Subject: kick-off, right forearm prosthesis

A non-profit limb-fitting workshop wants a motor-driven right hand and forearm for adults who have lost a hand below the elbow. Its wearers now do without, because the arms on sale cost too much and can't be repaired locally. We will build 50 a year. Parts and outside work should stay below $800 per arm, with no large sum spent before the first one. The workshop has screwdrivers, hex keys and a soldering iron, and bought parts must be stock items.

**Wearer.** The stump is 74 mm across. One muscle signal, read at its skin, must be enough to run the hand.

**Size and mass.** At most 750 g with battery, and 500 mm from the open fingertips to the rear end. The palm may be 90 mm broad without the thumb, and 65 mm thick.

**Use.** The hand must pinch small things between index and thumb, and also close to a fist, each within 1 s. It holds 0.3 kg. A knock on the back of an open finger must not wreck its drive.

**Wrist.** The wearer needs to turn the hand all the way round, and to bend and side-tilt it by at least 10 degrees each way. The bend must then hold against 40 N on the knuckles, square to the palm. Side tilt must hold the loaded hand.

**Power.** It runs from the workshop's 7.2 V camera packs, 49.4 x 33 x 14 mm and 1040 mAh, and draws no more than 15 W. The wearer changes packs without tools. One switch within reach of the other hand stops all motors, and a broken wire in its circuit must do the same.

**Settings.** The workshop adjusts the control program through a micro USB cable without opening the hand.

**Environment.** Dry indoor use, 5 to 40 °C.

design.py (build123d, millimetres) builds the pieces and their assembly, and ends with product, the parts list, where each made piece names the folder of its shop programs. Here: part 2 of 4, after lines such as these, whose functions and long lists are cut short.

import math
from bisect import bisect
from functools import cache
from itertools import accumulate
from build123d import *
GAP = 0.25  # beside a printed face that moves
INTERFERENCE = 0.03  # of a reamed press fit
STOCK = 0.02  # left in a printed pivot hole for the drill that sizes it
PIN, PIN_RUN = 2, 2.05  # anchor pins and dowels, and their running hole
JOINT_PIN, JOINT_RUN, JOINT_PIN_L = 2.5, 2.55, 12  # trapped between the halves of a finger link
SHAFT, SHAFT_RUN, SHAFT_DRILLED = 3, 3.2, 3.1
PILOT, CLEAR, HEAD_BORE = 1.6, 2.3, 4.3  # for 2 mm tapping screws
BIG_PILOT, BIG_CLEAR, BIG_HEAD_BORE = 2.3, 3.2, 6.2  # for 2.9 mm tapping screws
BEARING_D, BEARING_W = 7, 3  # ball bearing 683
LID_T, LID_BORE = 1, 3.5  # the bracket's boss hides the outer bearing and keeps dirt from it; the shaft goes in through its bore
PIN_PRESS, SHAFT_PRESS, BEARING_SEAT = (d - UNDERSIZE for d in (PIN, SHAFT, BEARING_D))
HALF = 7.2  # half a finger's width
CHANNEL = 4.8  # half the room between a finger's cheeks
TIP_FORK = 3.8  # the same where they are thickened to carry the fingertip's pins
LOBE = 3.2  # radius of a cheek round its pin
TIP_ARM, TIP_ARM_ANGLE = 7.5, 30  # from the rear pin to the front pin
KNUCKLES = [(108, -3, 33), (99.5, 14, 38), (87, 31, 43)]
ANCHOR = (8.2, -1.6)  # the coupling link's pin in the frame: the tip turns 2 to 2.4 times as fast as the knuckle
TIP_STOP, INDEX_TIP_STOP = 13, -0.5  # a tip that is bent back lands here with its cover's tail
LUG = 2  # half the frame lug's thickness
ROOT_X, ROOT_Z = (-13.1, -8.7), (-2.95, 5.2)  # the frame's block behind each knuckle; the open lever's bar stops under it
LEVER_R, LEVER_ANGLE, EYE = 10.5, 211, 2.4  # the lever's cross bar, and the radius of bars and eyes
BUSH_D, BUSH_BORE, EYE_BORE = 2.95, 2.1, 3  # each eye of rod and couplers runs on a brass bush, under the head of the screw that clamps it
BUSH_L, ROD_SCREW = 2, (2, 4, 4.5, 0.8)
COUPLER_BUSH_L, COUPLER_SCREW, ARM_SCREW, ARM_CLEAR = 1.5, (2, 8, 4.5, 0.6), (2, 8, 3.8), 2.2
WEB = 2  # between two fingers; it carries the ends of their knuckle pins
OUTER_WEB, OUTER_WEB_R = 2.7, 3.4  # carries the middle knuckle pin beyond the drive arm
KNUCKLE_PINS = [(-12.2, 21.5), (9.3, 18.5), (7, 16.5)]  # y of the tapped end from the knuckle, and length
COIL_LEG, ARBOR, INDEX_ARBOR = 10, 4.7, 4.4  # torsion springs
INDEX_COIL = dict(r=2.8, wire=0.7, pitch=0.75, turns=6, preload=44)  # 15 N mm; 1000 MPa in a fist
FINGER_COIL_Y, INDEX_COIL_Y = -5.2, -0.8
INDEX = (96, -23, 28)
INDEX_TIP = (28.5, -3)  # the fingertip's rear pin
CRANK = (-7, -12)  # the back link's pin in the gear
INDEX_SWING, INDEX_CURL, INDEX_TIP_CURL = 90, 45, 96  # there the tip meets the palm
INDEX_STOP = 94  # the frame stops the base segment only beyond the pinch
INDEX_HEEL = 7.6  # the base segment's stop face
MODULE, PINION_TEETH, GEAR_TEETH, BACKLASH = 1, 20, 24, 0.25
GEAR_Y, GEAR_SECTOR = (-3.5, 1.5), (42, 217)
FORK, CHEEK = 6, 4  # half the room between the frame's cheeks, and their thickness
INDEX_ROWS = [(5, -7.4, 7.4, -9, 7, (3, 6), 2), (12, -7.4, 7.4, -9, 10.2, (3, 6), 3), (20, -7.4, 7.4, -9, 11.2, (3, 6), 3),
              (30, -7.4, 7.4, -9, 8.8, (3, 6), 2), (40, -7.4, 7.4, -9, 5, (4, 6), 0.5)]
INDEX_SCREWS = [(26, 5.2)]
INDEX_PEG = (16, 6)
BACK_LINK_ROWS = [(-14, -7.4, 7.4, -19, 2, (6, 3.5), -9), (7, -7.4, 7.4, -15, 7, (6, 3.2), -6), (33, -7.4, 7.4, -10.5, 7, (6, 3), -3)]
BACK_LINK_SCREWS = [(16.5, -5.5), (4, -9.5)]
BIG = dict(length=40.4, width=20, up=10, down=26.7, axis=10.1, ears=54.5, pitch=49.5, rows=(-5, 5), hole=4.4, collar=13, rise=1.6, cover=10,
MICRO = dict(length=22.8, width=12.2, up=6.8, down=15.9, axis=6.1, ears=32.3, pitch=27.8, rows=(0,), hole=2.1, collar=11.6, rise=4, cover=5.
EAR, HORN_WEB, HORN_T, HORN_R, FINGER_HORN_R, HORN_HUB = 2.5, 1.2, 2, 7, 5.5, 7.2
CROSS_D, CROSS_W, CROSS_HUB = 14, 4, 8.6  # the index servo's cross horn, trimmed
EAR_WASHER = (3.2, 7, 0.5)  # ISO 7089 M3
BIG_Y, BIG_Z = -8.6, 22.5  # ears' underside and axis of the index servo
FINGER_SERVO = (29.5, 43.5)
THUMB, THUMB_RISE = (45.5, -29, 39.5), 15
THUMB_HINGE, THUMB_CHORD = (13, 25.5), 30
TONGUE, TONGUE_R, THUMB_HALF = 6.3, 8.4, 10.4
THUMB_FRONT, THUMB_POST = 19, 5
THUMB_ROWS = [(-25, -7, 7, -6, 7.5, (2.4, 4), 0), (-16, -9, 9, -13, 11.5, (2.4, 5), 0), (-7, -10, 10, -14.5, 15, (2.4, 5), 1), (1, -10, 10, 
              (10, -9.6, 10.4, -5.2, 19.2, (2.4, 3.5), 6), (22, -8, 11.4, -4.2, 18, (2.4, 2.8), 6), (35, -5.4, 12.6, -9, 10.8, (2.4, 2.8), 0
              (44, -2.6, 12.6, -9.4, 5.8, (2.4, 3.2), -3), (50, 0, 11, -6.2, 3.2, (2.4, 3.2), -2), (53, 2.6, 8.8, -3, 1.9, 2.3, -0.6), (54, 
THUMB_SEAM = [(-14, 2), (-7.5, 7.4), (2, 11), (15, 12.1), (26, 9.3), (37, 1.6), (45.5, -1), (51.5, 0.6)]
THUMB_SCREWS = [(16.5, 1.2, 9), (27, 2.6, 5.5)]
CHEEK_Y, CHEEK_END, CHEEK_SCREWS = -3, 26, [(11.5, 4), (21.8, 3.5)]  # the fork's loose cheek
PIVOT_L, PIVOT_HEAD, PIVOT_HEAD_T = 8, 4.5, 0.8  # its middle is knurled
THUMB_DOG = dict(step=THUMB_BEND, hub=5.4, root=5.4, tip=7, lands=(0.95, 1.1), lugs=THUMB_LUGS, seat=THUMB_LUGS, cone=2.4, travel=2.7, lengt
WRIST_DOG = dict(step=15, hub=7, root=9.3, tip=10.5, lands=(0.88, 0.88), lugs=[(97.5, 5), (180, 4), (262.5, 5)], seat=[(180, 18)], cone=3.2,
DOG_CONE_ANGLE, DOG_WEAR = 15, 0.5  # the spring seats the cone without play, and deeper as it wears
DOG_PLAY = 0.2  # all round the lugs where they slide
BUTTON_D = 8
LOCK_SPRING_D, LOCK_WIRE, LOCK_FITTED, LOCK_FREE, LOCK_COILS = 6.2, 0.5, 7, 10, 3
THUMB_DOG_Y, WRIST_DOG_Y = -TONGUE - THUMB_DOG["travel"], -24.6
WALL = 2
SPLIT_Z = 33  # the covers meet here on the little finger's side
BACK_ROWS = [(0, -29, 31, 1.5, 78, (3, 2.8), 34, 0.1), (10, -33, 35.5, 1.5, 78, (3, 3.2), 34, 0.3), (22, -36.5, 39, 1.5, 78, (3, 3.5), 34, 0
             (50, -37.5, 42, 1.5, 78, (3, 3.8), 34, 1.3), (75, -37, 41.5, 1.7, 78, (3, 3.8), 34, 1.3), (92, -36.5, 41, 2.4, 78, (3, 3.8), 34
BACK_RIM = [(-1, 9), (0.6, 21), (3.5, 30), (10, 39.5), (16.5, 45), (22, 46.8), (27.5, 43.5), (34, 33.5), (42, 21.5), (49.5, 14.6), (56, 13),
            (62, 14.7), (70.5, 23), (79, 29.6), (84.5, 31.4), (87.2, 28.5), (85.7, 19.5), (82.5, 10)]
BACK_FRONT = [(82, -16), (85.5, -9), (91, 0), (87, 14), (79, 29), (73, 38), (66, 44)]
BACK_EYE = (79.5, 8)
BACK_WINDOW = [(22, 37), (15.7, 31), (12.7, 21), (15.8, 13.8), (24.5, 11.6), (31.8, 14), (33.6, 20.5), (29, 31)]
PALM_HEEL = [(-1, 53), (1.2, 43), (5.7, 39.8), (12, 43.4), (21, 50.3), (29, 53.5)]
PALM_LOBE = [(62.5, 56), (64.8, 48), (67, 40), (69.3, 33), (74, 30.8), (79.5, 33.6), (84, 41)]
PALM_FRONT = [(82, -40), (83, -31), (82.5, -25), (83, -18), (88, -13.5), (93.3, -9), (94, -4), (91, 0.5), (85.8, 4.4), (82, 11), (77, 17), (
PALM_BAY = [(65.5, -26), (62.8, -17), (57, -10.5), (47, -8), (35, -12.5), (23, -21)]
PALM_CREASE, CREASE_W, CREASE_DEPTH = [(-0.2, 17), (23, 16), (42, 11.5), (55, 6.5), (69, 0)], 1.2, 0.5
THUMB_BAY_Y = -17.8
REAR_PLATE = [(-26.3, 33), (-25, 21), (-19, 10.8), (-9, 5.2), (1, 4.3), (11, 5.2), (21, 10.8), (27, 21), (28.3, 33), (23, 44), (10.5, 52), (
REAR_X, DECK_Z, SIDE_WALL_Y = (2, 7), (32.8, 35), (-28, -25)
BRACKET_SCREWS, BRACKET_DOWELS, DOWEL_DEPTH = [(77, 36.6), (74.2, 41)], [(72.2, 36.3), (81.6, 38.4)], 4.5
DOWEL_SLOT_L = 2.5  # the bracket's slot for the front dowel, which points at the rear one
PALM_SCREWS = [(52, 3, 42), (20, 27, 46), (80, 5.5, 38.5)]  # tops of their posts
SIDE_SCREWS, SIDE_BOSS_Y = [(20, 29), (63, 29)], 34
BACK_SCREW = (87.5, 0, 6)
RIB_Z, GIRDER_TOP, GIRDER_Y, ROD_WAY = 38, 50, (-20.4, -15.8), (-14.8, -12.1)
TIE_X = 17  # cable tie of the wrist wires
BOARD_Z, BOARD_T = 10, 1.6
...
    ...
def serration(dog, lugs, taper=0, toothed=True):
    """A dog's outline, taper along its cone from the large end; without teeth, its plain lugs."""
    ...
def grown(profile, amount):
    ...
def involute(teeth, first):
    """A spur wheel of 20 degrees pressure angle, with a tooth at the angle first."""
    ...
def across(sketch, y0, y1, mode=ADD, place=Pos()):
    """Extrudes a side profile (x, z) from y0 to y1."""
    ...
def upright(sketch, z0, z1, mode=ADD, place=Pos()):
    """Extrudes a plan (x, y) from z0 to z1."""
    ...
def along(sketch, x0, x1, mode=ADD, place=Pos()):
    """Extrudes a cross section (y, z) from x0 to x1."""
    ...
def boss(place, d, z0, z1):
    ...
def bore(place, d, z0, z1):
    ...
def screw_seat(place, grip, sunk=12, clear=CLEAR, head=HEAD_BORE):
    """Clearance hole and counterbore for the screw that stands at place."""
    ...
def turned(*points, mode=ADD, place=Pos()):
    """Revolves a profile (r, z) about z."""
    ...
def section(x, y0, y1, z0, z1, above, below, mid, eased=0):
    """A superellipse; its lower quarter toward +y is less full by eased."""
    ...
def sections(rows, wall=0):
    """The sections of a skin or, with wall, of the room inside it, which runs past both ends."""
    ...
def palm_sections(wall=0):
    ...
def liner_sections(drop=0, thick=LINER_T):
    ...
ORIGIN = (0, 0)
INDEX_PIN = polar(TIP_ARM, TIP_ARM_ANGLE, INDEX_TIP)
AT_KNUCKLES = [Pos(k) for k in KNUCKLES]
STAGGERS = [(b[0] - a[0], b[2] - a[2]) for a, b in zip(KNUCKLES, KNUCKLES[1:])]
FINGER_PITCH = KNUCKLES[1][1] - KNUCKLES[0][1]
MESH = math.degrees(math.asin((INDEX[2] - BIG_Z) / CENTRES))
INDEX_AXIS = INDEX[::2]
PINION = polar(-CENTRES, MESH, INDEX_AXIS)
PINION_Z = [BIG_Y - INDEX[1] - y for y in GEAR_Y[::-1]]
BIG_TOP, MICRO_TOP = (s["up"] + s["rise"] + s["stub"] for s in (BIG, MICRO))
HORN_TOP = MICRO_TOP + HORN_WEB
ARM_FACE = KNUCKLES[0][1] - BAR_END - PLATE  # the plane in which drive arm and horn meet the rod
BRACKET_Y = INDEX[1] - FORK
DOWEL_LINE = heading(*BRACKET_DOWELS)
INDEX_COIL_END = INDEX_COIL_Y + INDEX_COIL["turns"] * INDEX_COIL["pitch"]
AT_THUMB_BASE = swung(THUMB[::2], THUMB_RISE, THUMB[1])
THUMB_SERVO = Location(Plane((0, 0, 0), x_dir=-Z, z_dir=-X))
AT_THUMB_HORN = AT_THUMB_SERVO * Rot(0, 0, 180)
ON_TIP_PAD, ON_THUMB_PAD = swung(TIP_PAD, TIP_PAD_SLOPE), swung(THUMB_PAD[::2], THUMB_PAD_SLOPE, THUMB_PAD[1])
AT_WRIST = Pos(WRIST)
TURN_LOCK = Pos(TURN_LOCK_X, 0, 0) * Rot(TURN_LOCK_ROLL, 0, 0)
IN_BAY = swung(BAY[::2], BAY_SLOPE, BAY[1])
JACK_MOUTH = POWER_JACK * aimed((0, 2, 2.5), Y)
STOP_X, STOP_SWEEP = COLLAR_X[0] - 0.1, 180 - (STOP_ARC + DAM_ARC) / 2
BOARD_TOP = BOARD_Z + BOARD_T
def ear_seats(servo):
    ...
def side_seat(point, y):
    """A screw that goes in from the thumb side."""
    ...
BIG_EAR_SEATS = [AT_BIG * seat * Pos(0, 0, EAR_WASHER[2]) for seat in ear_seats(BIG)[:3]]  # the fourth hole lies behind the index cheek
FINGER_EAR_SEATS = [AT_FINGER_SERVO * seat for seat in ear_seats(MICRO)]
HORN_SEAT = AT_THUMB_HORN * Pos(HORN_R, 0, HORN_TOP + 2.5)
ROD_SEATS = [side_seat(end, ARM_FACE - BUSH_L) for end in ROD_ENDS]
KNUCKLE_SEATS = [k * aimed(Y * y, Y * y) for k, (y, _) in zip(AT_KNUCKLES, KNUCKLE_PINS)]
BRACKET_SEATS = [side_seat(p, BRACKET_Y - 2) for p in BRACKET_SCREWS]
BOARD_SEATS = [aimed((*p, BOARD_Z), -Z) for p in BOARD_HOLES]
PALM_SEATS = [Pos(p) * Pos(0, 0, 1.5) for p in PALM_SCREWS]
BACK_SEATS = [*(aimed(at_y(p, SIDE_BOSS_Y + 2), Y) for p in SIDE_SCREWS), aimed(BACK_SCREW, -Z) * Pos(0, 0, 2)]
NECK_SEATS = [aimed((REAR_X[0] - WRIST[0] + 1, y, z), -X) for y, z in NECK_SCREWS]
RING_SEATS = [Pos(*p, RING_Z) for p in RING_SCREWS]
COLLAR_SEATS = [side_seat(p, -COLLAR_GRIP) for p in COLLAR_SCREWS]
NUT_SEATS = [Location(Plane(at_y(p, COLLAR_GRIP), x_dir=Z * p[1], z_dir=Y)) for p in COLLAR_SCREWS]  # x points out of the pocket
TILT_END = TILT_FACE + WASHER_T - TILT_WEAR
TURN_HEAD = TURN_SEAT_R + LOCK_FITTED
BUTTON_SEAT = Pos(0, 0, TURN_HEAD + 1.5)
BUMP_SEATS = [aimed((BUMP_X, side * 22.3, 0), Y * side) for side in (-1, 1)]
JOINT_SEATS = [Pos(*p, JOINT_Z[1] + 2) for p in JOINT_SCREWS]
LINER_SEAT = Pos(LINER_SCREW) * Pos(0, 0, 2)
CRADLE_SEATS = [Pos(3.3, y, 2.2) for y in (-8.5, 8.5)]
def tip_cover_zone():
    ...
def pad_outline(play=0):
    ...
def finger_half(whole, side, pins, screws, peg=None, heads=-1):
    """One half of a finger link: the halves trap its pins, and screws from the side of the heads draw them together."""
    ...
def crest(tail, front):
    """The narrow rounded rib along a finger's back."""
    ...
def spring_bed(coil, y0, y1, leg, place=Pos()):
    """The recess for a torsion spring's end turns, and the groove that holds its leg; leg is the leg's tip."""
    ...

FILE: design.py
# Index
@cache
def index_phalanx():
    stop = GEAR_SECTOR[0]  # the gear's trailing face rests here
    inner, leg = INDEX_COIL_END, INDEX_COIL["r"]
    with BuildPart() as whole:
        across(outline([(9, 1.7), (10.5, 6.5), (15, 12)], [(28, 12), (33, 6.6), (36.5, 3)], INDEX_PIN, (32, 1.2), (29, 1.7)), -HALF, HALF)
        across(disc(INDEX_PIN, 2 * LOBE), -HALF, HALF)
        loft(sections(INDEX_ROWS), mode=KEEP)
        across(outline((1.5, -4), (12, 1.9), (15, 1.9), (15, INDEX_HEEL), polar(INDEX_HEEL / math.sin(math.radians(stop)), stop), (-1.5, 4)), GAP - FORK, FORK - GAP)
        across(disc(ORIGIN, 9), GAP - FORK, FORK - GAP)
        for room in (disc(ORIGIN, 10.6), outline(ORIGIN, polar(13.5, stop), (-6, 12)), outline(ORIGIN, (10, -0.5), (0, -8))):
            across(room, GEAR_Y[0] - GAP, inner - 0.4, CUT)
        spring_bed(INDEX_COIL, inner - 0.5, inner + 0.5, (COIL_LEG, leg))
        across(panel(0, leg - 0.55, COIL_LEG + 0.5, leg + 0.55), 0, inner - 0.4, CUT)  # the leg's way in
        across(outline((29, -5), (29.4, 1.6), (31.2, 3.5), (32, 12), (42, 12), (42, -5)), -TIP_FORK, TIP_FORK, CUT)
        across(disc(ORIGIN, SHAFT_DRILLED - STOCK), -8, 8, CUT)
    return whole.part


def make_index_phalanx_cap():
    return finger_half(index_phalanx(), -1, [INDEX_PIN], INDEX_SCREWS, INDEX_PEG, heads=1)


def make_index_phalanx():
    return finger_half(index_phalanx(), 1, [INDEX_PIN], INDEX_SCREWS, INDEX_PEG, heads=1)


@cache
def back_link():
    with BuildPart() as whole:
        across(outline([(-13, -21), (-10.8, -15.5), (-9, -9.6), (-2, -7.2), (4.5, -4.5), (12, 0.5)], [(12, 0.5), (19, 0.3), (25, -0.5)], INDEX_TIP,
                       [(28.5, -6), (24, -7.8), (19.2, -10.6)], (19, -21)), -HALF, HALF)
        across(disc(INDEX_TIP, 2 * LOBE), -HALF, HALF)
        loft(sections(BACK_LINK_ROWS), mode=KEEP)
        across(outline((23.5, -12), (23.5, -2.8), (20, -1.2), (20, 3), (34, 3), (34, -12)), -TIP_FORK, TIP_FORK, CUT)
        across(panel(19, -10.8, 23.5, -7), -CHANNEL, CHANNEL)  # in a pinch the tip cover's tail lands on this ledge, and the joint can't fold backward
        across(tip_cover_zone(), -CHANNEL, CHANNEL, CUT, swung(INDEX_TIP, INDEX_TIP_STOP))
        crest((-12.4, -19.6), (19.2, -13.6))
        across(outline((-15, -15.5), (-4, -15.5), (0, -10), (4, -2), (-15, -2)), GEAR_Y[0] - GAP, GEAR_Y[1] + GAP, CUT)
        across(disc(CRANK, 1.3), -8, 8, CUT)  # the crank pin is driven out through here
        across(disc(polar(TIP_ARM, TIP_ARM_ANGLE + INDEX_TIP_CURL, INDEX_TIP), 2 * (LOBE + GAP)), -8, 8, CUT)
    return whole.part


def make_index_link_cap():
    return finger_half(back_link(), -1, [CRANK, INDEX_TIP], BACK_LINK_SCREWS, heads=1)


def make_index_link():
    return finger_half(back_link(), 1, [CRANK, INDEX_TIP], BACK_LINK_SCREWS, heads=1)


def make_index_gear():
    first, last = GEAR_SECTOR
    with BuildPart() as gear:
        across(involute(GEAR_TEETH, MESH + 180), *GEAR_Y)
        across(outline(ORIGIN, polar(25, first), polar(25, 100), polar(25, 160), polar(25, last)), *GEAR_Y, KEEP)
        across(strap(ORIGIN, 5, CRANK, 3), *GEAR_Y)
        spring_bed(INDEX_COIL, INDEX_COIL_Y - 0.5, GEAR_Y[1], (-COIL_LEG, INDEX_COIL["r"]))
        across(disc(ORIGIN, INDEX_ARBOR), GEAR_Y[0], INDEX_COIL_END + 0.2)
        across(disc(ORIGIN, SHAFT_PRESS), -8, 8, CUT)
        across(disc(CRANK, JOINT_RUN - STOCK), -8, 8, CUT)
    return gear.part


def cross_horn(play=0, mode=ADD):
    """Hub and arms; with play, the pocket that takes them from below."""
    top = BIG_TOP + HORN_WEB
    upright(disc(ORIGIN, CROSS_HUB + 2 * play), BIG_TOP - 3.2, top, mode)
    for turn in (0, 90):
        arm = panel(-CROSS_D / 2 - play, -CROSS_W / 2 - play, CROSS_D / 2 + play, CROSS_W / 2 + play, 1)
        upright(arm, top - HORN_T * (2 if play else 1), top, mode, Rot(0, 0, turn))


def make_pinion():
    """In the servo's frame. It is keyed on the servo's cross horn, and the horn's screw clamps both."""
    with BuildPart() as pinion:
        upright(involute(PINION_TEETH, MESH + 180 / PINION_TEETH), *PINION_Z)
        cross_horn(0.1, CUT)
        bore(Pos(), 3.4, *PINION_Z)
    return pinion.part


def eye_bush(length):
    with BuildPart() as bush:
        boss(Pos(), BUSH_D, -length, 0)
        bore(Pos(), BUSH_BORE, -length, 0)
    return bush.part


def make_rod_bush():
    return eye_bush(BUSH_L)


def make_coupler_bush():
    return eye_bush(COUPLER_BUSH_L)


def make_thumb_pivot():
    r, head = SHAFT / 2, PIVOT_HEAD / 2
    with BuildPart() as pin:
        turned((0, -PIVOT_L), (r - 0.2, -PIVOT_L), (r, 0.2 - PIVOT_L), (r, 0), (head, 0), (head, PIVOT_HEAD_T), (0, PIVOT_HEAD_T))
    return pin.part


# Locks
def dog_cone(dog, lugs, y0, y1, mode=ADD, place=Pos()):
    loft([place * (Plane.XZ.offset(-y) * serration(dog, lugs, dog["cone"] - y)) for y in (y0, y1)], ruled=True, mode=mode)


def lock_button(dog):
    """A toothed dog that slides in the inner socket; its cone wedges in the outer one until it is pushed in."""
    with BuildPart() as button:
        across(disc(ORIGIN, BUTTON_D), -dog["button"], 0)
        fillet(button.edges().sort_by(Axis.Y)[0], 1)
        dog_cone(dog, "lugs", 0, dog["cone"])
        across(serration(dog, "lugs"), dog["cone"], dog["cone"] + DOG_WEAR)
        across(serration(dog, "lugs", toothed=False), dog["cone"] + DOG_WEAR, dog["length"])
        across(disc(ORIGIN, LOCK_SPRING_D + 0.6), dog["spring"], dog["length"], CUT)
    return button.part


def make_thumb_button():
    return lock_button(THUMB_DOG)


def make_lock_button():
    """Locks the wrist's flexion."""
    return lock_button(WRIST_DOG)


def inner_socket(dog, place):
    across(grown(serration(dog, "lugs", toothed=False), DOG_PLAY), 0, dog["length"] + dog["travel"], CUT, place)
    across(disc(ORIGIN, LOCK_SPRING_D + 0.6), 0, dog["spring"] + LOCK_FITTED, CUT, place)


def outer_socket(dog, place):
    dog_cone(dog, "seat", -DOG_WEAR, dog["travel"], CUT, place)
    across(disc(ORIGIN, BUTTON_D + 0.4), -8, 0, CUT, place)


def make_lock_spring():
    with BuildPart() as spring:
        boss(Pos(), LOCK_SPRING_D, 0, LOCK_FITTED)
        bore(Pos(), LOCK_SPRING_D - 2 * LOCK_WIRE, 0, LOCK_FITTED)
    return spring.part


# Thumb
def make_thumb_base():
    low, high, side = -MICRO["axis"] - GAP, MICRO["length"] - MICRO["axis"] + GAP, MICRO["width"] / 2 + 0.2
    front = MICRO["down"] + GAP
    with BuildPart() as base:
        across(outline((0, high), (front, high), (front, 0), (THUMB_FRONT, 0), (THUMB_FRONT, 22), (0, 22)), -TONGUE, TONGUE)
        along(outline((-TONGUE, 1), (-TONGUE, -6), [(0, -6), (4.4, -4.3), (TONGUE, 0)], (TONGUE, 1)), front, THUMB_FRONT)
        across(disc(THUMB_HINGE, 2 * TONGUE_R), -TONGUE, TONGUE)
        across(panel(0, -6, THUMB_FRONT, 3), -side - 1.5, -side)  # strap along the servo to its lower ear
        along(outline((-side - 1.5, -6), (-side, -6), (-side, low), (2.6, low), (2.6, -11), (-2.6, -11), (-side - 1.5, -8)), 0, 7)
        for seat in ear_seats(MICRO):
            bore(THUMB_SERVO * seat, PILOT, -8.6, 0)
        along(disc(ORIGIN, SHAFT_RUN), front, THUMB_FRONT, CUT)
        inner_socket(THUMB_DOG, swung(THUMB_HINGE, 0, THUMB_DOG_Y))
        across(disc(THUMB_HINGE, SHAFT_PRESS), -1, TONGUE, CUT)
    return base.part


def thumb_cover_zone():
    return outline(THUMB_SEAM, (53, 6), (50, 25), (-30, 25), (-30, 1))


@cache
def thumb_body():
    level = swung(ORIGIN, -THUMB_CHORD)  # square to the base
    with BuildPart() as thumb:
        loft(sections(THUMB_ROWS))
        across(thumb_cover_zone(), -15, 15, CUT)
        across(outline([(-10.5, -3), (-8.5, -10), (-4, -14), (4, -14.6)], (14, -14.6), (14, -35), (-35, -35), (-35, -3)), -15, 15, CUT, level)
        across(disc(ORIGIN, 2 * TONGUE_R + 0.2), -THUMB_HALF, THUMB_HALF)
        for room in (disc(ORIGIN, 2 * TONGUE_R + 0.8), outline((-30, -3), (0, -3), (20, 3), (20, -30), (-30, -30))):
            across(room, -TONGUE - 0.3, TONGUE + 0.3, CUT, level)
        turned((0, 0), (8.2, 0), (7.6, 0.6), (6.8, 0.6), (6.5, 0.2), (6.2, 0.6), (0, 0.6), place=side_seat(ORIGIN, -THUMB_HALF))  # rings round the button
        outer_socket(THUMB_DOG, Pos(0, THUMB_DOG_Y, 0))
        screw_seat(aimed((0, THUMB_HALF - 1.5, 0), Y), 3, clear=SHAFT_RUN, head=PIVOT_HEAD + 0.6)
        for seat in THUMB_SCREWS:
            screw_seat(aimed(seat, -Z), 6, 20)
        upright(pad_outline(0.1), 0, 3, CUT, ON_THUMB_PAD)
    return thumb.part


def make_thumb():
    with BuildPart() as thumb:
        add(thumb_body())
        across(panel(-30, -30, CHEEK_END, 30), -15, CHEEK_Y, CUT)
        for screw in CHEEK_SCREWS:
            bore(side_seat(screw, CHEEK_Y - 2), PILOT, -8.6, 0)
    return thumb.part


def make_thumb_cheek():
    """Closes the fork over the lock button."""
    with BuildPart() as cheek:
        add(thumb_body())
        across(panel(-30, -30, CHEEK_END, 30), -15, CHEEK_Y, KEEP)
        for screw in CHEEK_SCREWS:
            screw_seat(side_seat(screw, CHEEK_Y - 2), 2)
    return cheek.part


def make_thumb_cover():
    with BuildPart() as cover:
        loft(sections(THUMB_ROWS))
        across(thumb_cover_zone(), -15, 15, KEEP)
        across(panel(-40, -30, 0, -3), -15, 15, CUT, swung(ORIGIN, -THUMB_CHORD))
        for seat in THUMB_SCREWS:
            bore(aimed(seat, -Z), PILOT, -8.5, 0)
    return cover.part

# Palm
def make_palm_frame():
    # Rear plate, deck and side walls
    deck, top = DECK_Z
    servo_rear, servo_front = PINION[0] + BIG["axis"] - BIG["length"] - GAP, PINION[0] + BIG["axis"] + GAP
    micro_y = ARM_FACE + HORN_TOP
    with BuildPart() as frame:
        along(oval(REAR_PLATE), *REAR_X)
        upright(outline((6, -25), (66, -25), (66, -20.5), (82, -20.5), (82, -15.4), (93, -15.4), (93, 3.5), (86.5, 3.5), (86.5, 20.5), (73, 20.5), (73, SIDE_BOSS_Y), (16, SIDE_BOSS_Y), (6, 27)), deck, top)
        upright(panel(30, 11, 54.5, 30.5, 3), deck, top, CUT)  # the plugs are reached through here
        across(outline((6, 24), (16, 12), (50.5, 12), (50.5, 26.5), (36, 26.5), (36, top), (6, top)), *SIDE_WALL_Y)
        turned((1.5, 0), (1.5, -0.6), (3.8, -0.6), (3.8, 0), mode=CUT, place=side_seat((CONTROLLER[0], 16.4), SIDE_WALL_Y[0]))
        across(outline((27.5, 20), (34.5, 20), (34.5, top), (22, top), (22, 30), (27.5, 30)), THUMB[1] - 3.7, SIDE_WALL_Y[0])  # buttress under the thumb's horn
        across(panel(CONTROLLER[0] - 5.7, 21, CONTROLLER[0] + 5.7, 30.1, 1), -34, -24, CUT)  # for a micro USB plug, 10.6 x 8.5
        upright(outline((6, 23.5), (17, SIDE_BOSS_Y - 3), (73, SIDE_BOSS_Y - 3), (73, SIDE_BOSS_Y), (16, SIDE_BOSS_Y), (6, 27)), 22, deck)
        upright(panel(70, 18.6, 73, SIDE_BOSS_Y), 26, deck)
        upright(panel(70, 18.6, 84, 20.5), 26, deck)
        along(outline((-21, 17), (21, 17), (21, 40.5), (8.5, 40.5), (8.5, 37), (-8.5, 37), (-8.5, 40.5), (-19, 40.5), (-21, 38)), REAR_X[1], 12.5)  # meat for the neck's screws

        # posts for the servos' ears
        across(panel(servo_rear - 8, 13.5, servo_rear, deck), BIG_Y, BIG_Y + 10)
        across(panel(servo_front, 13.5, 93, deck), BIG_Y, 3.5)
        for seat, end in zip(FINGER_EAR_SEATS, (-1, 1)):
            x = seat.position.X
            across(panel(x - end * 2.2, top, x + end * 3.5, FINGER_SERVO[1] + 3.5), micro_y, micro_y + 7.5)

        # pocket walls round the servos, and the rib that carries the knuckles
        upright(outline((6, 19), (29, 19), (29, SIDE_BOSS_Y), (24, SIDE_BOSS_Y), (16, SIDE_BOSS_Y - 4), (6, 24.5)), top, 42)
        upright(outline((43, -10), (96, -10), (96, -6), (86, -6), (86, 3), (76, 3), (76, 20.5), (66, 20.5), (66, SIDE_BOSS_Y), (56, SIDE_BOSS_Y), (56, 9), (43, 9)), top, RIB_Z)
        upright(panel(servo_rear + 11, 18.4, 70, 20.5), 16, deck)

        # two girders take the knuckles' load to the wrist; the thumb side's steps over the pull rod
        across(outline((6, deck), (6, 42.5), (13, 46.3), (33, GIRDER_TOP), (42, GIRDER_TOP), (48, 46.5), (48, deck)), *GIRDER_Y)
        across(outline((6, top), (6, 46), (9, 48.8), (19, 48.8), (20.5, 44), (20.5, top)), GIRDER_Y[1], -9)
        across(outline((34, 46.2), (34, GIRDER_TOP), (42, GIRDER_TOP), (48, 46.5), (60, 43), (76, 40), (86, RIB_Z), (86, top), (38.5, top), (38.5, 42)), GIRDER_Y[1], -8.8)
        across(outline((41, top), (41, 48), (47, 45), (47, 41.5), (55, 41.5), (66, RIB_Z), (66, top)), -8.8, 10.5)
        across(outline((28, top), (28, 42), (56, 42), (66, RIB_Z), (66, top)), SIDE_BOSS_Y - 3.5, SIDE_BOSS_Y)
        upright(panel(TIE_X + 2.5, -8.3, 43, 10.5), top, FINGER_SERVO[1] - MICRO["width"] / 2 - GAP)

        # knuckles
        across(strap(INDEX_AXIS, 5.5, (89, 29.5), 3.8), INDEX[1] + FORK, INDEX[1] + FORK + CHEEK)
        across(panel(servo_front, 28, 93, top), INDEX[1] + HALF + 0.4, BIG_Y - EAR - GAP)
        across(outline((68, 34), (83.4, 34), (84, 35), (84, 41), (77, 43.5), (71.2, 43.5), (71.2, 40.5), (68, 40.5)), BRACKET_Y, ROD_WAY[0])
        heel = [polar(r, INDEX_STOP, polar(INDEX_HEEL + 0.05, INDEX_STOP + 90, INDEX_AXIS)) for r in (8, 11)]
        across(outline((83, heel[0][1]), *heel, (83, heel[1][1])), -20.5, -16.5)  # stops the base segment, so that the gear goes on to curl the tip
        for web in (strap(INDEX_AXIS, 5.5, KNUCKLES[0][::2], OUTER_WEB_R), panel(92, 30, KNUCKLES[0][0], top)):
            across(web, ARM_FACE - GAP - OUTER_WEB, ARM_FACE - GAP)
        (rear, face), (under, over) = ROOT_X, ROOT_Z
        for knuckle, far in zip(AT_KNUCKLES, (HALF, HALF, CHANNEL + 1)):
            foot = deck - knuckle.position.Z
            root = [(rear, under), (-14.5, min(foot, under)), (-20, foot), (-22, foot), (-22, foot + 2), (-15, max(1, foot + 2)), (rear, max(1.5, foot + 3)), (rear, over)]
            across(outline((face, under), *root, (face, over)), -HALF, far, ADD, knuckle)
            for side in (-1, 1):  # room for the lever's arm and the spring's leg
                across(panel(-10.8, under, face, -1.8), side * LUG, side * CHANNEL, CUT, knuckle)
            across(outline((0, under), (face, under), (face, over), (-6, over), (0, 3.5)), -LUG, LUG, ADD, knuckle)
            across(strap(ORIGIN, 3.6, ANCHOR, EYE), -LUG, LUG, ADD, knuckle)
            across(disc(ANCHOR, PIN_PRESS), -LUG, LUG, CUT, knuckle)
        for knuckle, (back, up) in zip(AT_KNUCKLES[1:], STAGGERS):
            place, foot, ahead = knuckle * Pos(0, -FINGER_PITCH / 2, 0), deck - knuckle.position.Z, (-back, -up)
            between = FINGER_PITCH / 2 - HALF
            across(outline((face, -2.1), (rear, -2.1), (-14.5, foot), (-22, foot), (-22, foot + 2), (-15, 1), (rear, 1.5), (rear, over), (face, over)), -WEB / 2, between, ADD, place)
            across(outline((0, -2.1), (face, -2.1), (face, over), (0, 2.8)), -WEB / 2, WEB / 2, ADD, place)
            across(strap(ORIGIN, 3, ahead, 3), -WEB / 2, WEB / 2, ADD, place)
            across(panel(ahead[0] + rear, -2.1, ahead[0] + face, ahead[1] + over), -between, 0, ADD, place)  # ties the web to the block beside it
        for seat, (_, length) in zip(KNUCKLE_SEATS, KNUCKLE_PINS):  # in line through webs and lug, with room for the drill's point
            bore(seat, SHAFT_PRESS, -length - 2, 1)

        # the thumb's horn is keyed into this bracket, and its servo swings in front of it
        upright(outline((-6, -3.7), (9.5, -3.7), (10.8, -2), (10.8, 3.5), (0, 7), (-3, 7), (-6, 4)), HORN_TOP - 1.5, HORN_TOP + 2.5, ADD, AT_THUMB_HORN)
        upright(strap(ORIGIN, 2.75, (HORN_R, 0), EYE + 0.15), HORN_TOP - 2, HORN_TOP, CUT, AT_THUMB_HORN)
        for d, z0, z1 in ((4.3, HORN_TOP, HORN_TOP + 1.9), (HORN_HUB + 0.8, 10, HORN_TOP), (13, 0, 11.4), (18, 0, 7.3), (25.4, -THUMB_FRONT - 3.6, 4.6)):
            bore(AT_THUMB_HORN, d, z0, z1)
        screw_seat(HORN_SEAT, 3, 35)

        # posts for board and covers
        for x, y in BOARD_HOLES:
            boss(Pos(x, y, 0), 5, BOARD_TOP, deck)
        upright(panel(REAR_X[1], -2, BOARD_HOLES[2][0], 2), BOARD_TOP, 23)
        for x, y, z in PALM_SCREWS:
            boss(Pos(x, y, 0), 5.5, deck, z)
        for x, z in SIDE_SCREWS:
            across(panel(x - 3, z - 3, x + 3, deck + 1, 1), SIDE_BOSS_Y - 7, SIDE_BOSS_Y)
        upright(panel(servo_front, -3, servo_front + 5.5, 3, 1), BACK_SCREW[2], 14)

        across(panel(servo_front, 13.5, servo_front + 7.1, deck), BIG_Y - EAR - GAP, BIG_Y, CUT)  # for the index servo's front ear
        along(neck_flange(0.15), 0, REAR_X[0] + NECK_LET_IN, CUT, Pos(0, 0, WRIST[2]))
        along(panel(-4.5, WRIST[2] - 3, 4.5, WRIST[2] + 2.7, 2), 0, 14, CUT)  # cable way
        for side in (-1, 1):
            upright(panel(TIE_X - 1.6, side * 1.8, TIE_X + 1.6, side * 3.4), deck, top, CUT)
        upright(outline((36, -27), (36, GIRDER_Y[0]), (39.5, GIRDER_Y[0]), (42.5, -16.3), (48, -14.5), (60, -14.5), (67, -16), (67, -27)), deck, GIRDER_TOP, CUT)  # the thumb's lead swings here
        upright(panel(22.5, GIRDER_Y[1], 36.5, -9.8, 1), deck, top, CUT)  # the finger horn dips in here
        across(outline((30, deck), (44, deck), (49, top), (94, top), (94, GIRDER_TOP), (52, GIRDER_TOP), (52, 43.5), (30, 43.5)), *ROD_WAY, CUT)
        for dowel in BRACKET_DOWELS:
            across(disc(dowel, PIN_PRESS), BRACKET_Y, BRACKET_Y + DOWEL_DEPTH + 2, CUT)
        for seat in FINGER_EAR_SEATS:
            bore(seat, HEAD_BORE, 0, 22)
        bore(ROD_SEATS[0], ROD_SCREW[2] + 0.5, 0, 8)
        for seat in BIG_EAR_SEATS:
            bore(seat, BIG_PILOT, -10.5, 0)
            bore(seat, EAR_WASHER[1] + 0.5, -0.6, 20)
        for seat in (*FINGER_EAR_SEATS, *BRACKET_SEATS, *BOARD_SEATS, *PALM_SEATS, *BACK_SEATS, *(AT_WRIST * s for s in NECK_SEATS)):
            bore(seat, PILOT, -9.2, 0)
        across(disc(INDEX_AXIS, BEARING_SEAT), INDEX[1], INDEX[1] + FORK + BEARING_W, CUT)
        across(disc(INDEX_AXIS, BEARING_D - 1), INDEX[1], ARM_FACE - GAP, CUT)
    return frame.part


def make_knuckle_bracket():
    """Carries the index's outer bearing and the thumb's front pivot, and guards the gears. Two dowels locate it on the frame, in a hole and a slot."""
    outer = BRACKET_Y - CHEEK
    post = THUMB_FRONT + GAP
    with BuildPart() as bracket:
        across(outline((62, 17), (80, 17), (88, 21.5), (INDEX[0], 22.5), (INDEX[0], 33.5), (86, 35), (84, 41), (77, 43.6), (70, 43.9), (66, 40.5), (67.5, 34), (62, 30)), outer, BRACKET_Y)
        across(disc(INDEX_AXIS, 11), outer - LID_T, BRACKET_Y)
        across(disc(INDEX_AXIS, LID_BORE), outer - LID_T, BRACKET_Y, CUT)
        chamfer(bracket.edges().group_by(Axis.Y)[0].sort_by(SortBy.RADIUS)[-1], 0.6)
        across(outline((80, 30), (100, 27), [(104.5, 31), (103, 36), (96, 39.2), (80, 38.6)]), outer, outer + 2.2)
        along(strap(ORIGIN, 3.3, (-2, -5.5), 2), post, post + THUMB_POST, ADD, AT_THUMB_BASE)
        across(disc(PINION, 7), BRACKET_Y - 0.8, BRACKET_Y, CUT)  # clears the pinion's screw
        across(panel(60, 30, 90, 40.7), BRACKET_Y, BRACKET_Y + 5, CUT)
        along(disc(ORIGIN, SHAFT_PRESS), post, post + THUMB_POST, CUT, AT_THUMB_BASE)
        across(disc(INDEX_AXIS, BEARING_SEAT), BRACKET_Y - BEARING_W, BRACKET_Y, CUT)
        across(disc(INDEX_AXIS, BEARING_D - 1), outer, BRACKET_Y, CUT)
        for seat in BRACKET_SEATS:
            screw_seat(seat, 2)
        across(disc(BRACKET_DOWELS[0], PIN), outer, BRACKET_Y, CUT)
        across(oblong(BRACKET_DOWELS[1], DOWEL_SLOT_L, PIN, DOWEL_LINE), outer, BRACKET_Y, CUT)
    return bracket.part


def make_back_cover():
    with BuildPart() as cover:
        loft(sections(BACK_ROWS))
        for x, y, length in RIDGES:
            loft([Plane.XY.offset(z) * strap((x - length / 2 + 5, y), r, (x + length / 2 - 5, y), r) for z, r in ((0, 3.9), (2.8, 5.4))])
        loft(sections(BACK_ROWS, WALL), mode=CUT)
        upright(panel(37, -19, 77, 13, 3), 3, 4)  # flat seat for the key caps
        upright(panel(38, -18, 76, 12, 2), 4, 7, CUT)
        upright(label_outline(GAP), -1, LABEL_Z, CUT)
        across(outline(BACK_RIM, (82, -2), (100, -2), (100, 90), (-4, 90), (-4, 9)), -45, BACK_FRONT[0][1], CUT)
        across(panel(-1, SPLIT_Z - 0.15, 100, 90), -20, 50, CUT)
        upright(outline(BACK_FRONT, (100, 44), (100, BACK_FRONT[0][1])), -1, 40, CUT)
        across(oval(BACK_WINDOW), -45, -20, CUT)
        across(disc(BACK_EYE, 1.5), -45, -20, CUT)
        for seat, reach in zip(BACK_SEATS, (1.2, 4.6, 1)):
            boss(seat, 6.4, -2, reach)
            screw_seat(seat, 2)
        for (x0, y), (x1, _) in ((KEYS[0], KEYS[2]), (KEYS[3], KEYS[3])):
            upright(panel(x0 - KEY_L / 2 - GAP, y - KEY_W / 2 - GAP, x1 + KEY_L / 2 + GAP, y + KEY_W / 2 + GAP, 0.8), -1, 5, CUT)
        upright(panel(SLIDER[0] - 9, SLIDER[1] - 2, SLIDER[0] + 14, SLIDER[1] + 2, 1.5), -1, 5, CUT)
        across(panel(HAND_JACK[0] - 4.9, BOARD_TOP - 0.4, HAND_JACK[0] + 4.9, 20), -45, -20, CUT)
    return cover.part


def make_palm_cover():
    with BuildPart() as room:
        loft(palm_sections(WALL))
        for x, y, z in PALM_SCREWS:
            bore(Pos(x, y, 0), 7, z, 60)
    with BuildPart() as crease:
        upright(outline(PALM_CREASE, [(x, y + CREASE_W) for x, y in PALM_CREASE[::-1]]), SPLIT_Z, 60)
        loft(palm_sections(CREASE_DEPTH), mode=CUT)
    with BuildPart() as cover:
        loft(palm_sections())
        add(room.part, mode=CUT)
        across(panel(-2, 10, 100, SPLIT_Z + 0.15), 0, 50, CUT)
        across(outline(PALM_HEEL, (31, 60), PALM_LOBE, (100, 41), (100, 10), (-4, 10), (-4, 53)), -45, THUMB_BAY_Y, CUT)
        upright(outline(PALM_BAY), 45, 60, CUT)
        upright(outline(PALM_FRONT, (100, 44), (100, -40)), 10, 60, CUT)
        add(crease.part, mode=CUT)
        for seat in PALM_SEATS:
            screw_seat(seat, 2)
    return cover.part


def make_key_cap():
    """z = 0 lies on the switch's plunger."""
    with BuildPart() as cap:
        upright(panel(-KEY_L / 2, -KEY_W / 2, KEY_L / 2, KEY_W / 2, 0.8), 0, BOARD_Z - TACT_H)
        fillet(cap.edges().group_by(Axis.Z)[-1], 0.5)
        upright(panel(-KEY_L / 2, -3.3, KEY_L / 2, 3.3, 0.8), -0.8, 0.6)  # the cover traps this flange, with 0.4 of play
        bore(Pos(), 3.9, -0.8, 0)
    return cap.part


def make_hand_board():
    with BuildPart() as board:
        extrude(outline(*BOARD_EDGE), BOARD_T, dir=Z)
        upright(panel(*BOARD_WINDOW, 1), 0, BOARD_T, CUT)
        for x, hole in SLIDER_LEGS:
            bore(Pos(SLIDER[0] + x, SLIDER[1], 0), hole, 0, BOARD_T)
        for hole in BOARD_HOLES:
            upright(disc(hole, 2.2), 0, BOARD_T, CUT)
    return board.part


# Wrist
def neck_flange(play=0):
    y, z = (half + play for half in NECK_FLANGE)
    return panel(-y, -z, y, z, 3)


def trunnion(place, d, length):
    r = d / 2
    turned((0, 0), (r, 0), (r, length - 0.5), (r - 0.5, length), (0, length), place=place)


def washer_key(play=0):
    half = WASHER_KEY / 2 + play
    return panel(-half, -half, half, half, WASHER_KEY_R)


def make_wrist_neck():
    face = REAR_X[0] - WRIST[0]
    with BuildPart() as neck:
        upright(outline((0, -NECK), (face - 2, -NECK), (face, -NECK - 2), (face, NECK + 2), (face - 2, NECK), (0, NECK)), -NECK, NECK)
        boss(Pos(), 2 * NECK, -NECK, NECK)
        along(neck_flange(), face, face + NECK_LET_IN)
        for way in (Z, -Z):
            across(outline(*((x, way.Z * z) for x, z in ((-NECK, NECK_TAIL), (9, NECK_TAIL), (10.5, NECK), (-NECK, NECK)))), -NECK, NECK, CUT)
            trunnion(aimed(way * NECK_TAIL, way), TILT_D, TILT_FACE - NECK_TAIL - TILT_WEAR)
            upright(washer_key(), way.Z * NECK_TAIL, way.Z * TILT_END)
            bore(aimed(way * TILT_END, way), INSERT[1] - INTERFERENCE, -INSERT[2] - 1, 0)
        along(panel(-3.8, -2.6, 3.8, 2.6, 2), -NECK, face + NECK_LET_IN, CUT)  # cable way
        for seat in NECK_SEATS:
            screw_seat(seat, 3, 1)
    return neck.part


def make_gimbal_ring():
    """A yoke in which the neck tilts about z, and which bends in the collar about y; its slanted inner walls stop the tilt."""
    waist = NECK / math.cos(math.radians(WRIST_STEP))
    flare = [(x, waist + x * math.tan(math.radians(WRIST_STEP))) for x in (1, 9)]
    walls = [(-9, flare[0][1]), *flare]
    nose = [CUP_NOSE, polar(CUP_D / 2, 90 + WRIST_STEP, CUP_NOSE), (-CUP_D, CUP_D)]
    with BuildPart() as ring:
        across(disc(ORIGIN, CUP_D), WRIST_DOG_Y + WRIST_DOG["travel"], -RING_Y + 1)
        across(outline(*nose, *((x, -z) for x, z in nose[::-1])), WRIST_DOG_Y, 0, KEEP)
        for side in (-1, 1):
            across(sector(CUP_D / 2 - 1, CUP_STOP_R, side * CUP_STOP_ANGLE, CUP_STOP_ARC), CUP_STOP_Y, -RING_Y - GAP)
        along(panel(-RING_Y, -RING_Z, RING_Y, RING_Z, 4), -RING_X, RING_X)
        boss(Pos(), RING_PAD, -RING_Z, -NECK_TAIL)
        upright(outline((-RING_PAD / 2, 0), (-RING_PAD / 2, -RING_Y), (RING_X, -RING_Y), polar(RING_PAD / 2, -10)), -TILT_FACE, NECK_TAIL)  # broad toward the cup, which takes the whole moment
        across(disc(ORIGIN, 2 * RING_X - 0.4), RING_Y - 1, 17)
        trunnion(aimed(Y * 17, Y), TRUNNION_D, 4.5)
        upright(outline(*walls, *((x, -y) for x, y in walls[::-1])), -NECK_TAIL, NECK_TAIL, CUT)
        upright(panel(-RING_X - GAP, -RING_Y - GAP, 9, RING_Y + GAP), NECK_TAIL, CUP_D, CUT)
        bore(Pos(), RING_PAD + GAP, -RING_Z, -TILT_FACE)
        bore(Pos(), TILT_D + 0.3, -RING_Z, 0)
        for seat in RING_SEATS:
            bore(seat, PILOT, -12.8, 0)
        inner_socket(WRIST_DOG, Pos(0, WRIST_DOG_Y, 0))
    return ring.part


def make_gimbal_cap():
    # Closes the yoke
    with BuildPart() as cap:
        upright(panel(-RING_X, -RING_Y, RING_X, RING_Y, 1), NECK_TAIL, RING_Z)
        boss(Pos(), RING_PAD, NECK_TAIL, RING_Z)
        bore(Pos(), RING_PAD + GAP, TILT_FACE, RING_Z)
        bore(Pos(), TILT_D + 0.3, 0, RING_Z)
        for seat in RING_SEATS:
            bore(seat, CLEAR, NECK_TAIL - RING_Z, 0)
    return cap.part


def make_friction_washer():
    # Keyed on the neck. A screw and disc springs clamp each arm of the yoke between it and the neck, and set the tilt's friction
    with BuildPart() as washer:
        boss(Pos(), WASHER_D, 0, WASHER_T)
        upright(washer_key(WASHER_KEY_PLAY), 0, WASHER_T, CUT)
    return washer.part


def button_boss(place, levels):
    """A boss that runs out along the collar."""
    loft([place * Pos(0, 0, z) * strap(ORIGIN, r, (tail, 0), end) for z, r, tail, end in levels])


def boss_rib(place, rows):
    loft([place * section(x, -half, half, top - 4, top, 2, 2, top - 2) for x, half, top in rows])


@cache
def collar():
    rear, front = COLLAR_X
    outward = Plane((0, 0, 0), x_dir=-Y, z_dir=X)
    with BuildPart() as cup_room:
        across(disc(ORIGIN, CUP_D + 0.4), WRIST_DOG_Y + WRIST_DOG["cone"], 0)
        across(panel(CUP_NOSE[0] + 0.3, -CUP_D, CUP_D, CUP_D), WRIST_DOG_Y, 0, CUT)
        for side in (-1, 1):
            across(sector(CUP_D / 2 - 1, CUP_STOP_R + GAP, side * CUP_STOP_ANGLE, CUP_STOP_ARC + 2 * WRIST_STEP + 0.5), CUP_STOP_Y - GAP, 0)
    with BuildPart() as room:
        along(disc(ORIGIN, GIMBAL_ROOM), FLANGE_X, front - 3)
        across(disc(ORIGIN, CUP_D + 10), -25, -COLLAR_MOUTH[0], CUT)
        along(disc(ORIGIN, COLLAR_BORE), LIP_X, FLANGE_X + 0.3)
        along(disc(ORIGIN, JOURNAL_D + 0.4), rear, LIP_X)
        for screw in COLLAR_SCREWS:
            across(disc(screw, 6.6), -25, 25, CUT)
        across(disc(ORIGIN, 13), 17 + GAP, 25, CUT)
        upright(panel(-BOLT_T / 2 - 0.3, -9, BOLT_T / 2 - 0.3, 9), 14.5, 25, CUT, TURN_LOCK)  # cheeks beside the bolt
        upright(panel(0, -9, BOLT_T / 2 + 1.9, 9), BOLT_GUIDE, 25, CUT, TURN_LOCK)
    with BuildPart() as whole:
        along(disc(ORIGIN, COLLAR_D), rear, front)
        fillet(whole.edges().sort_by(Axis.X)[-1], 2)
        chamfer(whole.edges().sort_by(Axis.X)[0], 0.5)
        loft([outward * face for face in sections([(high, -half, half, tail, nose, (2.6, 1.9), 0) for high, half, tail, nose in FLEXION_BOSS])])
        button_boss(TURN_LOCK, TURN_BOSS)
        boss_rib(Rot(90, 0, 0), FLEXION_RIB)
        boss_rib(TURN_LOCK, TURN_RIB)
        add(room.part, mode=CUT)
        along(panel(*(-half for half in COLLAR_MOUTH), *COLLAR_MOUTH, 2), 7, front, CUT)
        add(cup_room.part, mode=CUT)
        across(disc(ORIGIN, TRUNNION_D + 0.4), 0, 22, CUT)
        outer_socket(WRIST_DOG, Pos(0, WRIST_DOG_Y, 0))
        bore(Rot(0, -WRIST_STEP, 0), TILT_KEY_HOLE, -COLLAR_D, COLLAR_D)
        upright(panel(-BOLT_T / 2 - 0.4, -BOLT_W / 2 - 0.2, BOLT_T / 2 + 0.3, BOLT_W / 2 + 0.2), *BOLT_R, CUT, TURN_LOCK)
        bore(TURN_LOCK, BOLT_STEM + 0.5, BOLT_R[0], TURN_SEAT_R)
        bore(TURN_LOCK, LOCK_SPRING_D + 0.4, TURN_SEAT_R, 30)
        bore(TURN_LOCK, BUTTON_D, TURN_HEAD - TURN_TRAVEL, 30)
    return whole.part


def make_collar_cap():
    with BuildPart() as half:
        add(collar())
        split(bisect_by=Plane.XZ, keep=Keep.TOP)
        for seat in COLLAR_SEATS:
            screw_seat(seat, COLLAR_GRIP, 20)
    return half.part


def make_collar():
    flats = COLLAR_NUT[0] + 0.2
    with BuildPart() as half:
        add(collar())
        split(bisect_by=Plane.XZ, keep=Keep.BOTTOM)
        for seat in NUT_SEATS:
            bore(seat, CLEAR, -COLLAR_GRIP, 0)
            for pocket in (hexagon(flats), panel(0, -flats / 2, 8, flats / 2)):
                upright(pocket, 0, NUT_POCKET, CUT, seat)
        stop_way(JOURNAL_D / 2, STOP_ARC + 2 * (TURN_END - STOP_SWEEP))
    return half.part


def stop_way(inner, arc):
    along(sector(inner - 0.2, STOP_R[1] + 0.2, 0, arc), STOP_X + STOP_LUG[0] - 0.1, STOP_X + STOP_LUG[1] + 0.1, CUT)


def make_turn_stop():
    # A ring in the flange's groove. A long pocket of the collar takes its lug along as far as the groove's dam:
    # the hand makes one full turn and no more, and the wires can't wind up
    with BuildPart() as stop:
        along(annulus(*STOP_R), STOP_X + STOP_LUG[0], STOP_X + STOP_LUG[1])
        for x0, x1 in ((STOP_LUG[0], -STOP_RING_T), (0, STOP_LUG[1])):
            along(sector(STOP_R[0] - 1, STOP_R[1] + 1, 180, 360 - STOP_ARC), STOP_X + x0, STOP_X + x1, CUT)
    return stop.part


def make_turn_bolt():
    # Slides in the collar; its tooth stands in a slot of the flange until the button pushes it inward
    inner, outer = BOLT_R
    half = [(TOOTH_W / 2, inner), (BOLT_W / 2, inner + 3), (BOLT_W / 2, outer - 0.4), (BOLT_W / 2 - 0.4, outer)]
    with BuildPart() as bolt:
        boss(Pos(), BOLT_STEM, outer - 1, TURN_HEAD)
        along(outline(*half, *((-y, z) for y, z in half[::-1])), -BOLT_T / 2, BOLT_T / 2)
        upright(panel(-BOLT_T / 2, -BOLT_W, BOLT_T / 2, BOLT_W), 0, TURN_HEAD, KEEP)
        along(panel(-TOOTH_W / 2, inner, TOOTH_W / 2, TOOTH_R, 0.3), -BOLT_T / 2 - 4, -BOLT_T / 2)
        bore(BUTTON_SEAT, PILOT, -6.8, 0)
    return bolt.part


def make_turn_button():
    with BuildPart() as button:
        boss(Pos(), BUTTON_D - 0.4, TURN_HEAD, TURN_HEAD + 3.3)
        fillet(button.edges().sort_by(Axis.Z)[-1], 0.8)
        screw_seat(BUTTON_SEAT, 2)
    return button.part


def make_wrist_flange():
    # Turns behind the collar's lip; the turn bolt's tooth stands in one of its slots
    rim, journal, spigot, inside = COLLAR_BORE / 2 - 0.2, JOURNAL_D / 2, SPIGOT_D / 2, FLANGE_BORE / 2
    shoulder = COLLAR_X[0] - 0.2  # the collar bears inside the stop's groove, and clears its outer wall
    with BuildPart() as flange:
        turned((inside, FLANGE_X), (rim - 0.5, FLANGE_X), (rim, FLANGE_X - 0.5), (rim, LIP_X + 0.2), (journal, LIP_X + 0.2), (journal, shoulder),
               (STOP_R[0], shoulder), (STOP_R[0], shoulder - 0.5), (COLLAR_D / 2, shoulder - 0.5), (COLLAR_D / 2, BAND_X), (spigot, BAND_X),
               (spigot, BUMP_X - 3.5), (spigot - 0.5, BUMP_X - 4), (inside + 1, BUMP_X - 4), (inside + 1, BAND_X), (inside, BAND_X + 1), place=aimed((0, 0, 0), X))
        for side in (-1, 1):  # two tongues are left of the spigot
            across(panel(BUMP_X - 8, side * SPIGOT_TONGUE, BAND_X - SPIGOT_L, side * 25, 2), -25, 25, CUT)
            across(disc((BUMP_X, 0), 7), side * 12.2, side * 17)
        upright(panel(ARM_TIE[0] - 3.5, -inside - 2, ARM_TIE[0] + 3.5, ARM_TIE[1] - 2), -2.5, 2.5)  # bridge for the cable tie
        upright(panel(ARM_TIE[0] - 1.6, -inside - 0.8, ARM_TIE[0] + 1.6, ARM_TIE[1] - 3.6), -2.5, 2.5, CUT)
        along(annulus(STOP_R[0] - 0.2, STOP_R[1] + 0.2), STOP_X - STOP_RING_T - 0.1, STOP_X, CUT)
        stop_way(STOP_R[0], 360 - DAM_ARC)
        for k in range(TURN_STEPS):
            along(panel(-TOOTH_W / 2 - 0.15, 10, TOOTH_W / 2 + 0.15, TOOTH_R + 0.3), FLANGE_X - 5, FLANGE_X, CUT, Rot(TURN_LOCK_ROLL + k * 360 / TURN_STEPS, 0, 0))
        for seat in BUMP_SEATS:
            bore(seat, BIG_PILOT, -11, 0)
    return flange.part


# Forearm
def scoop():
    """All that lies above the forearm's rim and behind its slanted end."""
    return outline(ARM_RIM, ARM_HEEL, (-270, ARM_HEEL[1]), (-270, 40), (ARM_RIM[0][0], 40))

@cache
def arm_seam():
    """The shallow groove across the back of shell and socket."""
    with BuildPart() as groove:
        upright(outline(ARM_SEAM, [(x, y + SEAM_W) for x, y in ARM_SEAM[::-1]]), -60, -10, ADD, Rot(SEAM_ROLL, 0, 0))
        loft(sections(ARM_ROWS, SEAM_DEPTH), mode=CUT)
    return groove.part


def liner_plan(play=0):
    half = [(x + play, y + play) for x, y in LINER_EDGE]
    return outline([*half, *((x, -y) for x, y in half[::-1])])


def joint_tongue(play=0):
    return outline((ARM_JOINT - 1, -21 - play), (-137.5 + play, -21 - play), (-137.5 + play, -7 - play), (-134.5 + play, -7 - play),
                   (-134.5 + play, 7 + play), (-137.5 + play, 7 + play), (-137.5 + play, 21 + play), (ARM_JOINT - 1, 21 + play))


def make_forearm_shell():
    length, width, height = BATTERY
    back, floor = -length, -height - 0.2
    seat_r = SPIGOT_D / 2 + SPIGOT_PLAY
    with BuildPart() as border:
        across(outline((back + 2, -1), (back + 2, 0.2), (back + 8, WINDOW_BORDER), (5.5 + WINDOW_BORDER, WINDOW_BORDER), (13 + WINDOW_BORDER, floor + 1), (11, floor + 1), (5, -1)), -40, 0, ADD, IN_BAY)
        loft(sections(ARM_ROWS, WINDOW_BORDER_DEPTH), mode=CUT)
    with BuildPart() as room:
        loft(sections(ARM_ROWS, ARM_WALL))
        across(outline((6.2, 2.2), (-1, 2.2), (-1, 20), (-56, 20), (-56, -30), (17, -30), (17, -11), (6.2, -11)), -40, 40, CUT, IN_BAY)  # battery bay
        across(panel(-150, -50, -128, JOINT_Z[0]), -40, 40, CUT)  # seat for the socket's tongue
        across(panel(-60, -40, BAND_X - 3, POWER_BOARD[2] - 3), -40, 40, CUT)  # floor under the power board
        along(annulus(seat_r, COLLAR_D), BAND_X - 3, BAND_X + 1, CUT)  # seat for the flange's spigot
        for turn in (0, 180):  # each of its tongues is screwed against a pad, between two rails
            along(sector(SPIGOT_D / 2, COLLAR_D / 2, turn, 36), BUMP_X - 4.5, BAND_X - 3, CUT)
            for side in (-1, 1):
                rail = [(BUMP_X - 4.5, 0), (BAND_X - 6.5, 0), (BAND_X - 5, 0.8), (BAND_X - 5, 2.5), (BUMP_X - 4.5, 2.5)]
                across(outline(*((x, side * (SPIGOT_TONGUE + SPIGOT_PLAY + z)) for x, z in rail)), 17, COLLAR_D / 2, CUT, Rot(turn, 0, 0))
        bore(Pos(LINER_SCREW), 6, -6, 0)
        for x, y in POWER_HOLES:
            bore(Pos(POWER_BOARD) * Pos(x, y, 0), 5, -15, 0)
    with BuildPart() as rebate:
        loft(liner_sections(-12, 12 + LINER_T + GAP))
        upright(liner_plan(GAP), -30, 40, KEEP)
    with BuildPart() as shell:
        loft(sections(ARM_ROWS))
        loft([section(x, -24 - out, out - 14, -half - 1, half - 1, 1.4, 1.4, -1) for x, out, half in BUMP_ROWS])
        add(room.part, mode=CUT)
        turned((0, 0), (seat_r + 0.5, 0), (seat_r - 0.5, 1), (0, 1), mode=CUT, place=aimed(X * BAND_X, -X))
        across(scoop(), -45, 45, CUT)
        across(panel(-270, -60, ARM_JOINT, 40), -45, 45, CUT)
        add(rebate.part, mode=CUT)
        across(outline((back, 0.2), (6.2, 0.2), (12.5, floor + 1.5), (12.5, floor), (back, floor)), -40, CRADLE_END + 0.2, CUT, IN_BAY)
        along(panel(0, floor, width / 2 + 0.2, 0.2, 2.5), back, 0.4, CUT, IN_BAY)
        across(panel(*PUSH_OUT, 7), 0, 40, CUT, IN_BAY)
        across(panel(*PUSH_OUT, 7), width / 2 + 0.5, 40, CUT, IN_BAY * Pos(0, 0, -2))  # blunts its lower edge
        upright(outline([(12.5, -9.6), (0, -11.3), (-20, -13.9), (back - 3.2, -17)], (back - 3.2, -30), (12.5, -30)), floor - 4, floor + 1, CUT, IN_BAY)  # blunts the floor's edge

        # latch: a tongue of the bay's rear wall with a square barb; a finger pushes its end back with about 2 N
        upright(panel(back - LATCH_T - LATCH_ROOM, -40, back - LATCH_T, 0), floor, 0.2, CUT, IN_BAY)
        for z0, z1 in ((floor, floor + 3), (-2.8, 0.2)):
            upright(panel(back - 2, -40, back, 0), z0, z1, CUT, IN_BAY)
        side = -width / 2 - 0.1
        upright(outline((back, side), (back + BARB, side), (back + BARB, side - 0.8), (back, side - 3.6)), floor + 3, -2.8, ADD, IN_BAY)
        add(arm_seam(), mode=CUT)
        add(border.part, mode=CUT)

        for seat in BUMP_SEATS:
            screw_seat(seat, 5, clear=BIG_CLEAR, head=BIG_HEAD_BORE)
        for seat in CRADLE_SEATS:
            bore(IN_BAY * seat, CLEAR, -3, 0)
        for seat in JOINT_SEATS:
            bore(seat, PILOT, -12.6, 0)
        bore(LINER_SEAT, PILOT, -8.6, 0)
        for x, y in POWER_HOLES:
            bore(Pos(POWER_BOARD) * Pos(x, y, 0), PILOT, -5.5, 0)
        bore(Pos(POWER_BOARD) * JACK_MOUTH, 9, -1, 15)
    return shell.part


def make_forearm_liner():
    with BuildPart() as pads:
        upright(joint_tongue(), JOINT_Z[1], 0)
        boss(Pos(LINER_SCREW), 7, 0, 10)
        loft(liner_sections(1, 15), mode=KEEP)
    with BuildPart() as grooves:
        for side in (-1, 1):
            upright(strap((-68, side * 8), 1.8, (-131, side * 9), 1.8), -30, 20)
        loft(liner_sections(-1, 2.6), mode=KEEP)
    with BuildPart() as shield:
        upright(outline([*LINER_SHIELD, *((x, -y) for x, y in LINER_SHIELD[-2::-1])]), -30, 40)
        upright(panel(ARM_JOINT - 1, -LINER_STEP[1], *LINER_STEP), -30, 40)
        upright(panel(ARM_JOINT - 1, SEAM_W - LINER_STEP[1], *(size - SEAM_W for size in LINER_STEP)), -30, 40, CUT)
        loft(liner_sections(-1, 1.5), mode=KEEP)
    with BuildPart() as liner:
        loft(liner_sections())
        upright(liner_plan(), -30, 40, KEEP)
        add(pads.part)
        across(panel(-160, -40, ARM_JOINT + GAP, 0), -45, 45, CUT)
        add(grooves.part, mode=CUT)
        add(shield.part, mode=CUT)
        for seat in (*JOINT_SEATS, LINER_SEAT):
            screw_seat(seat, 3)
    return liner.part


def socket_tail():
    return outline(ARM_TAIL, (-270, ARM_TAIL[-1][1]), (-270, ARM_TAIL[0][1]))
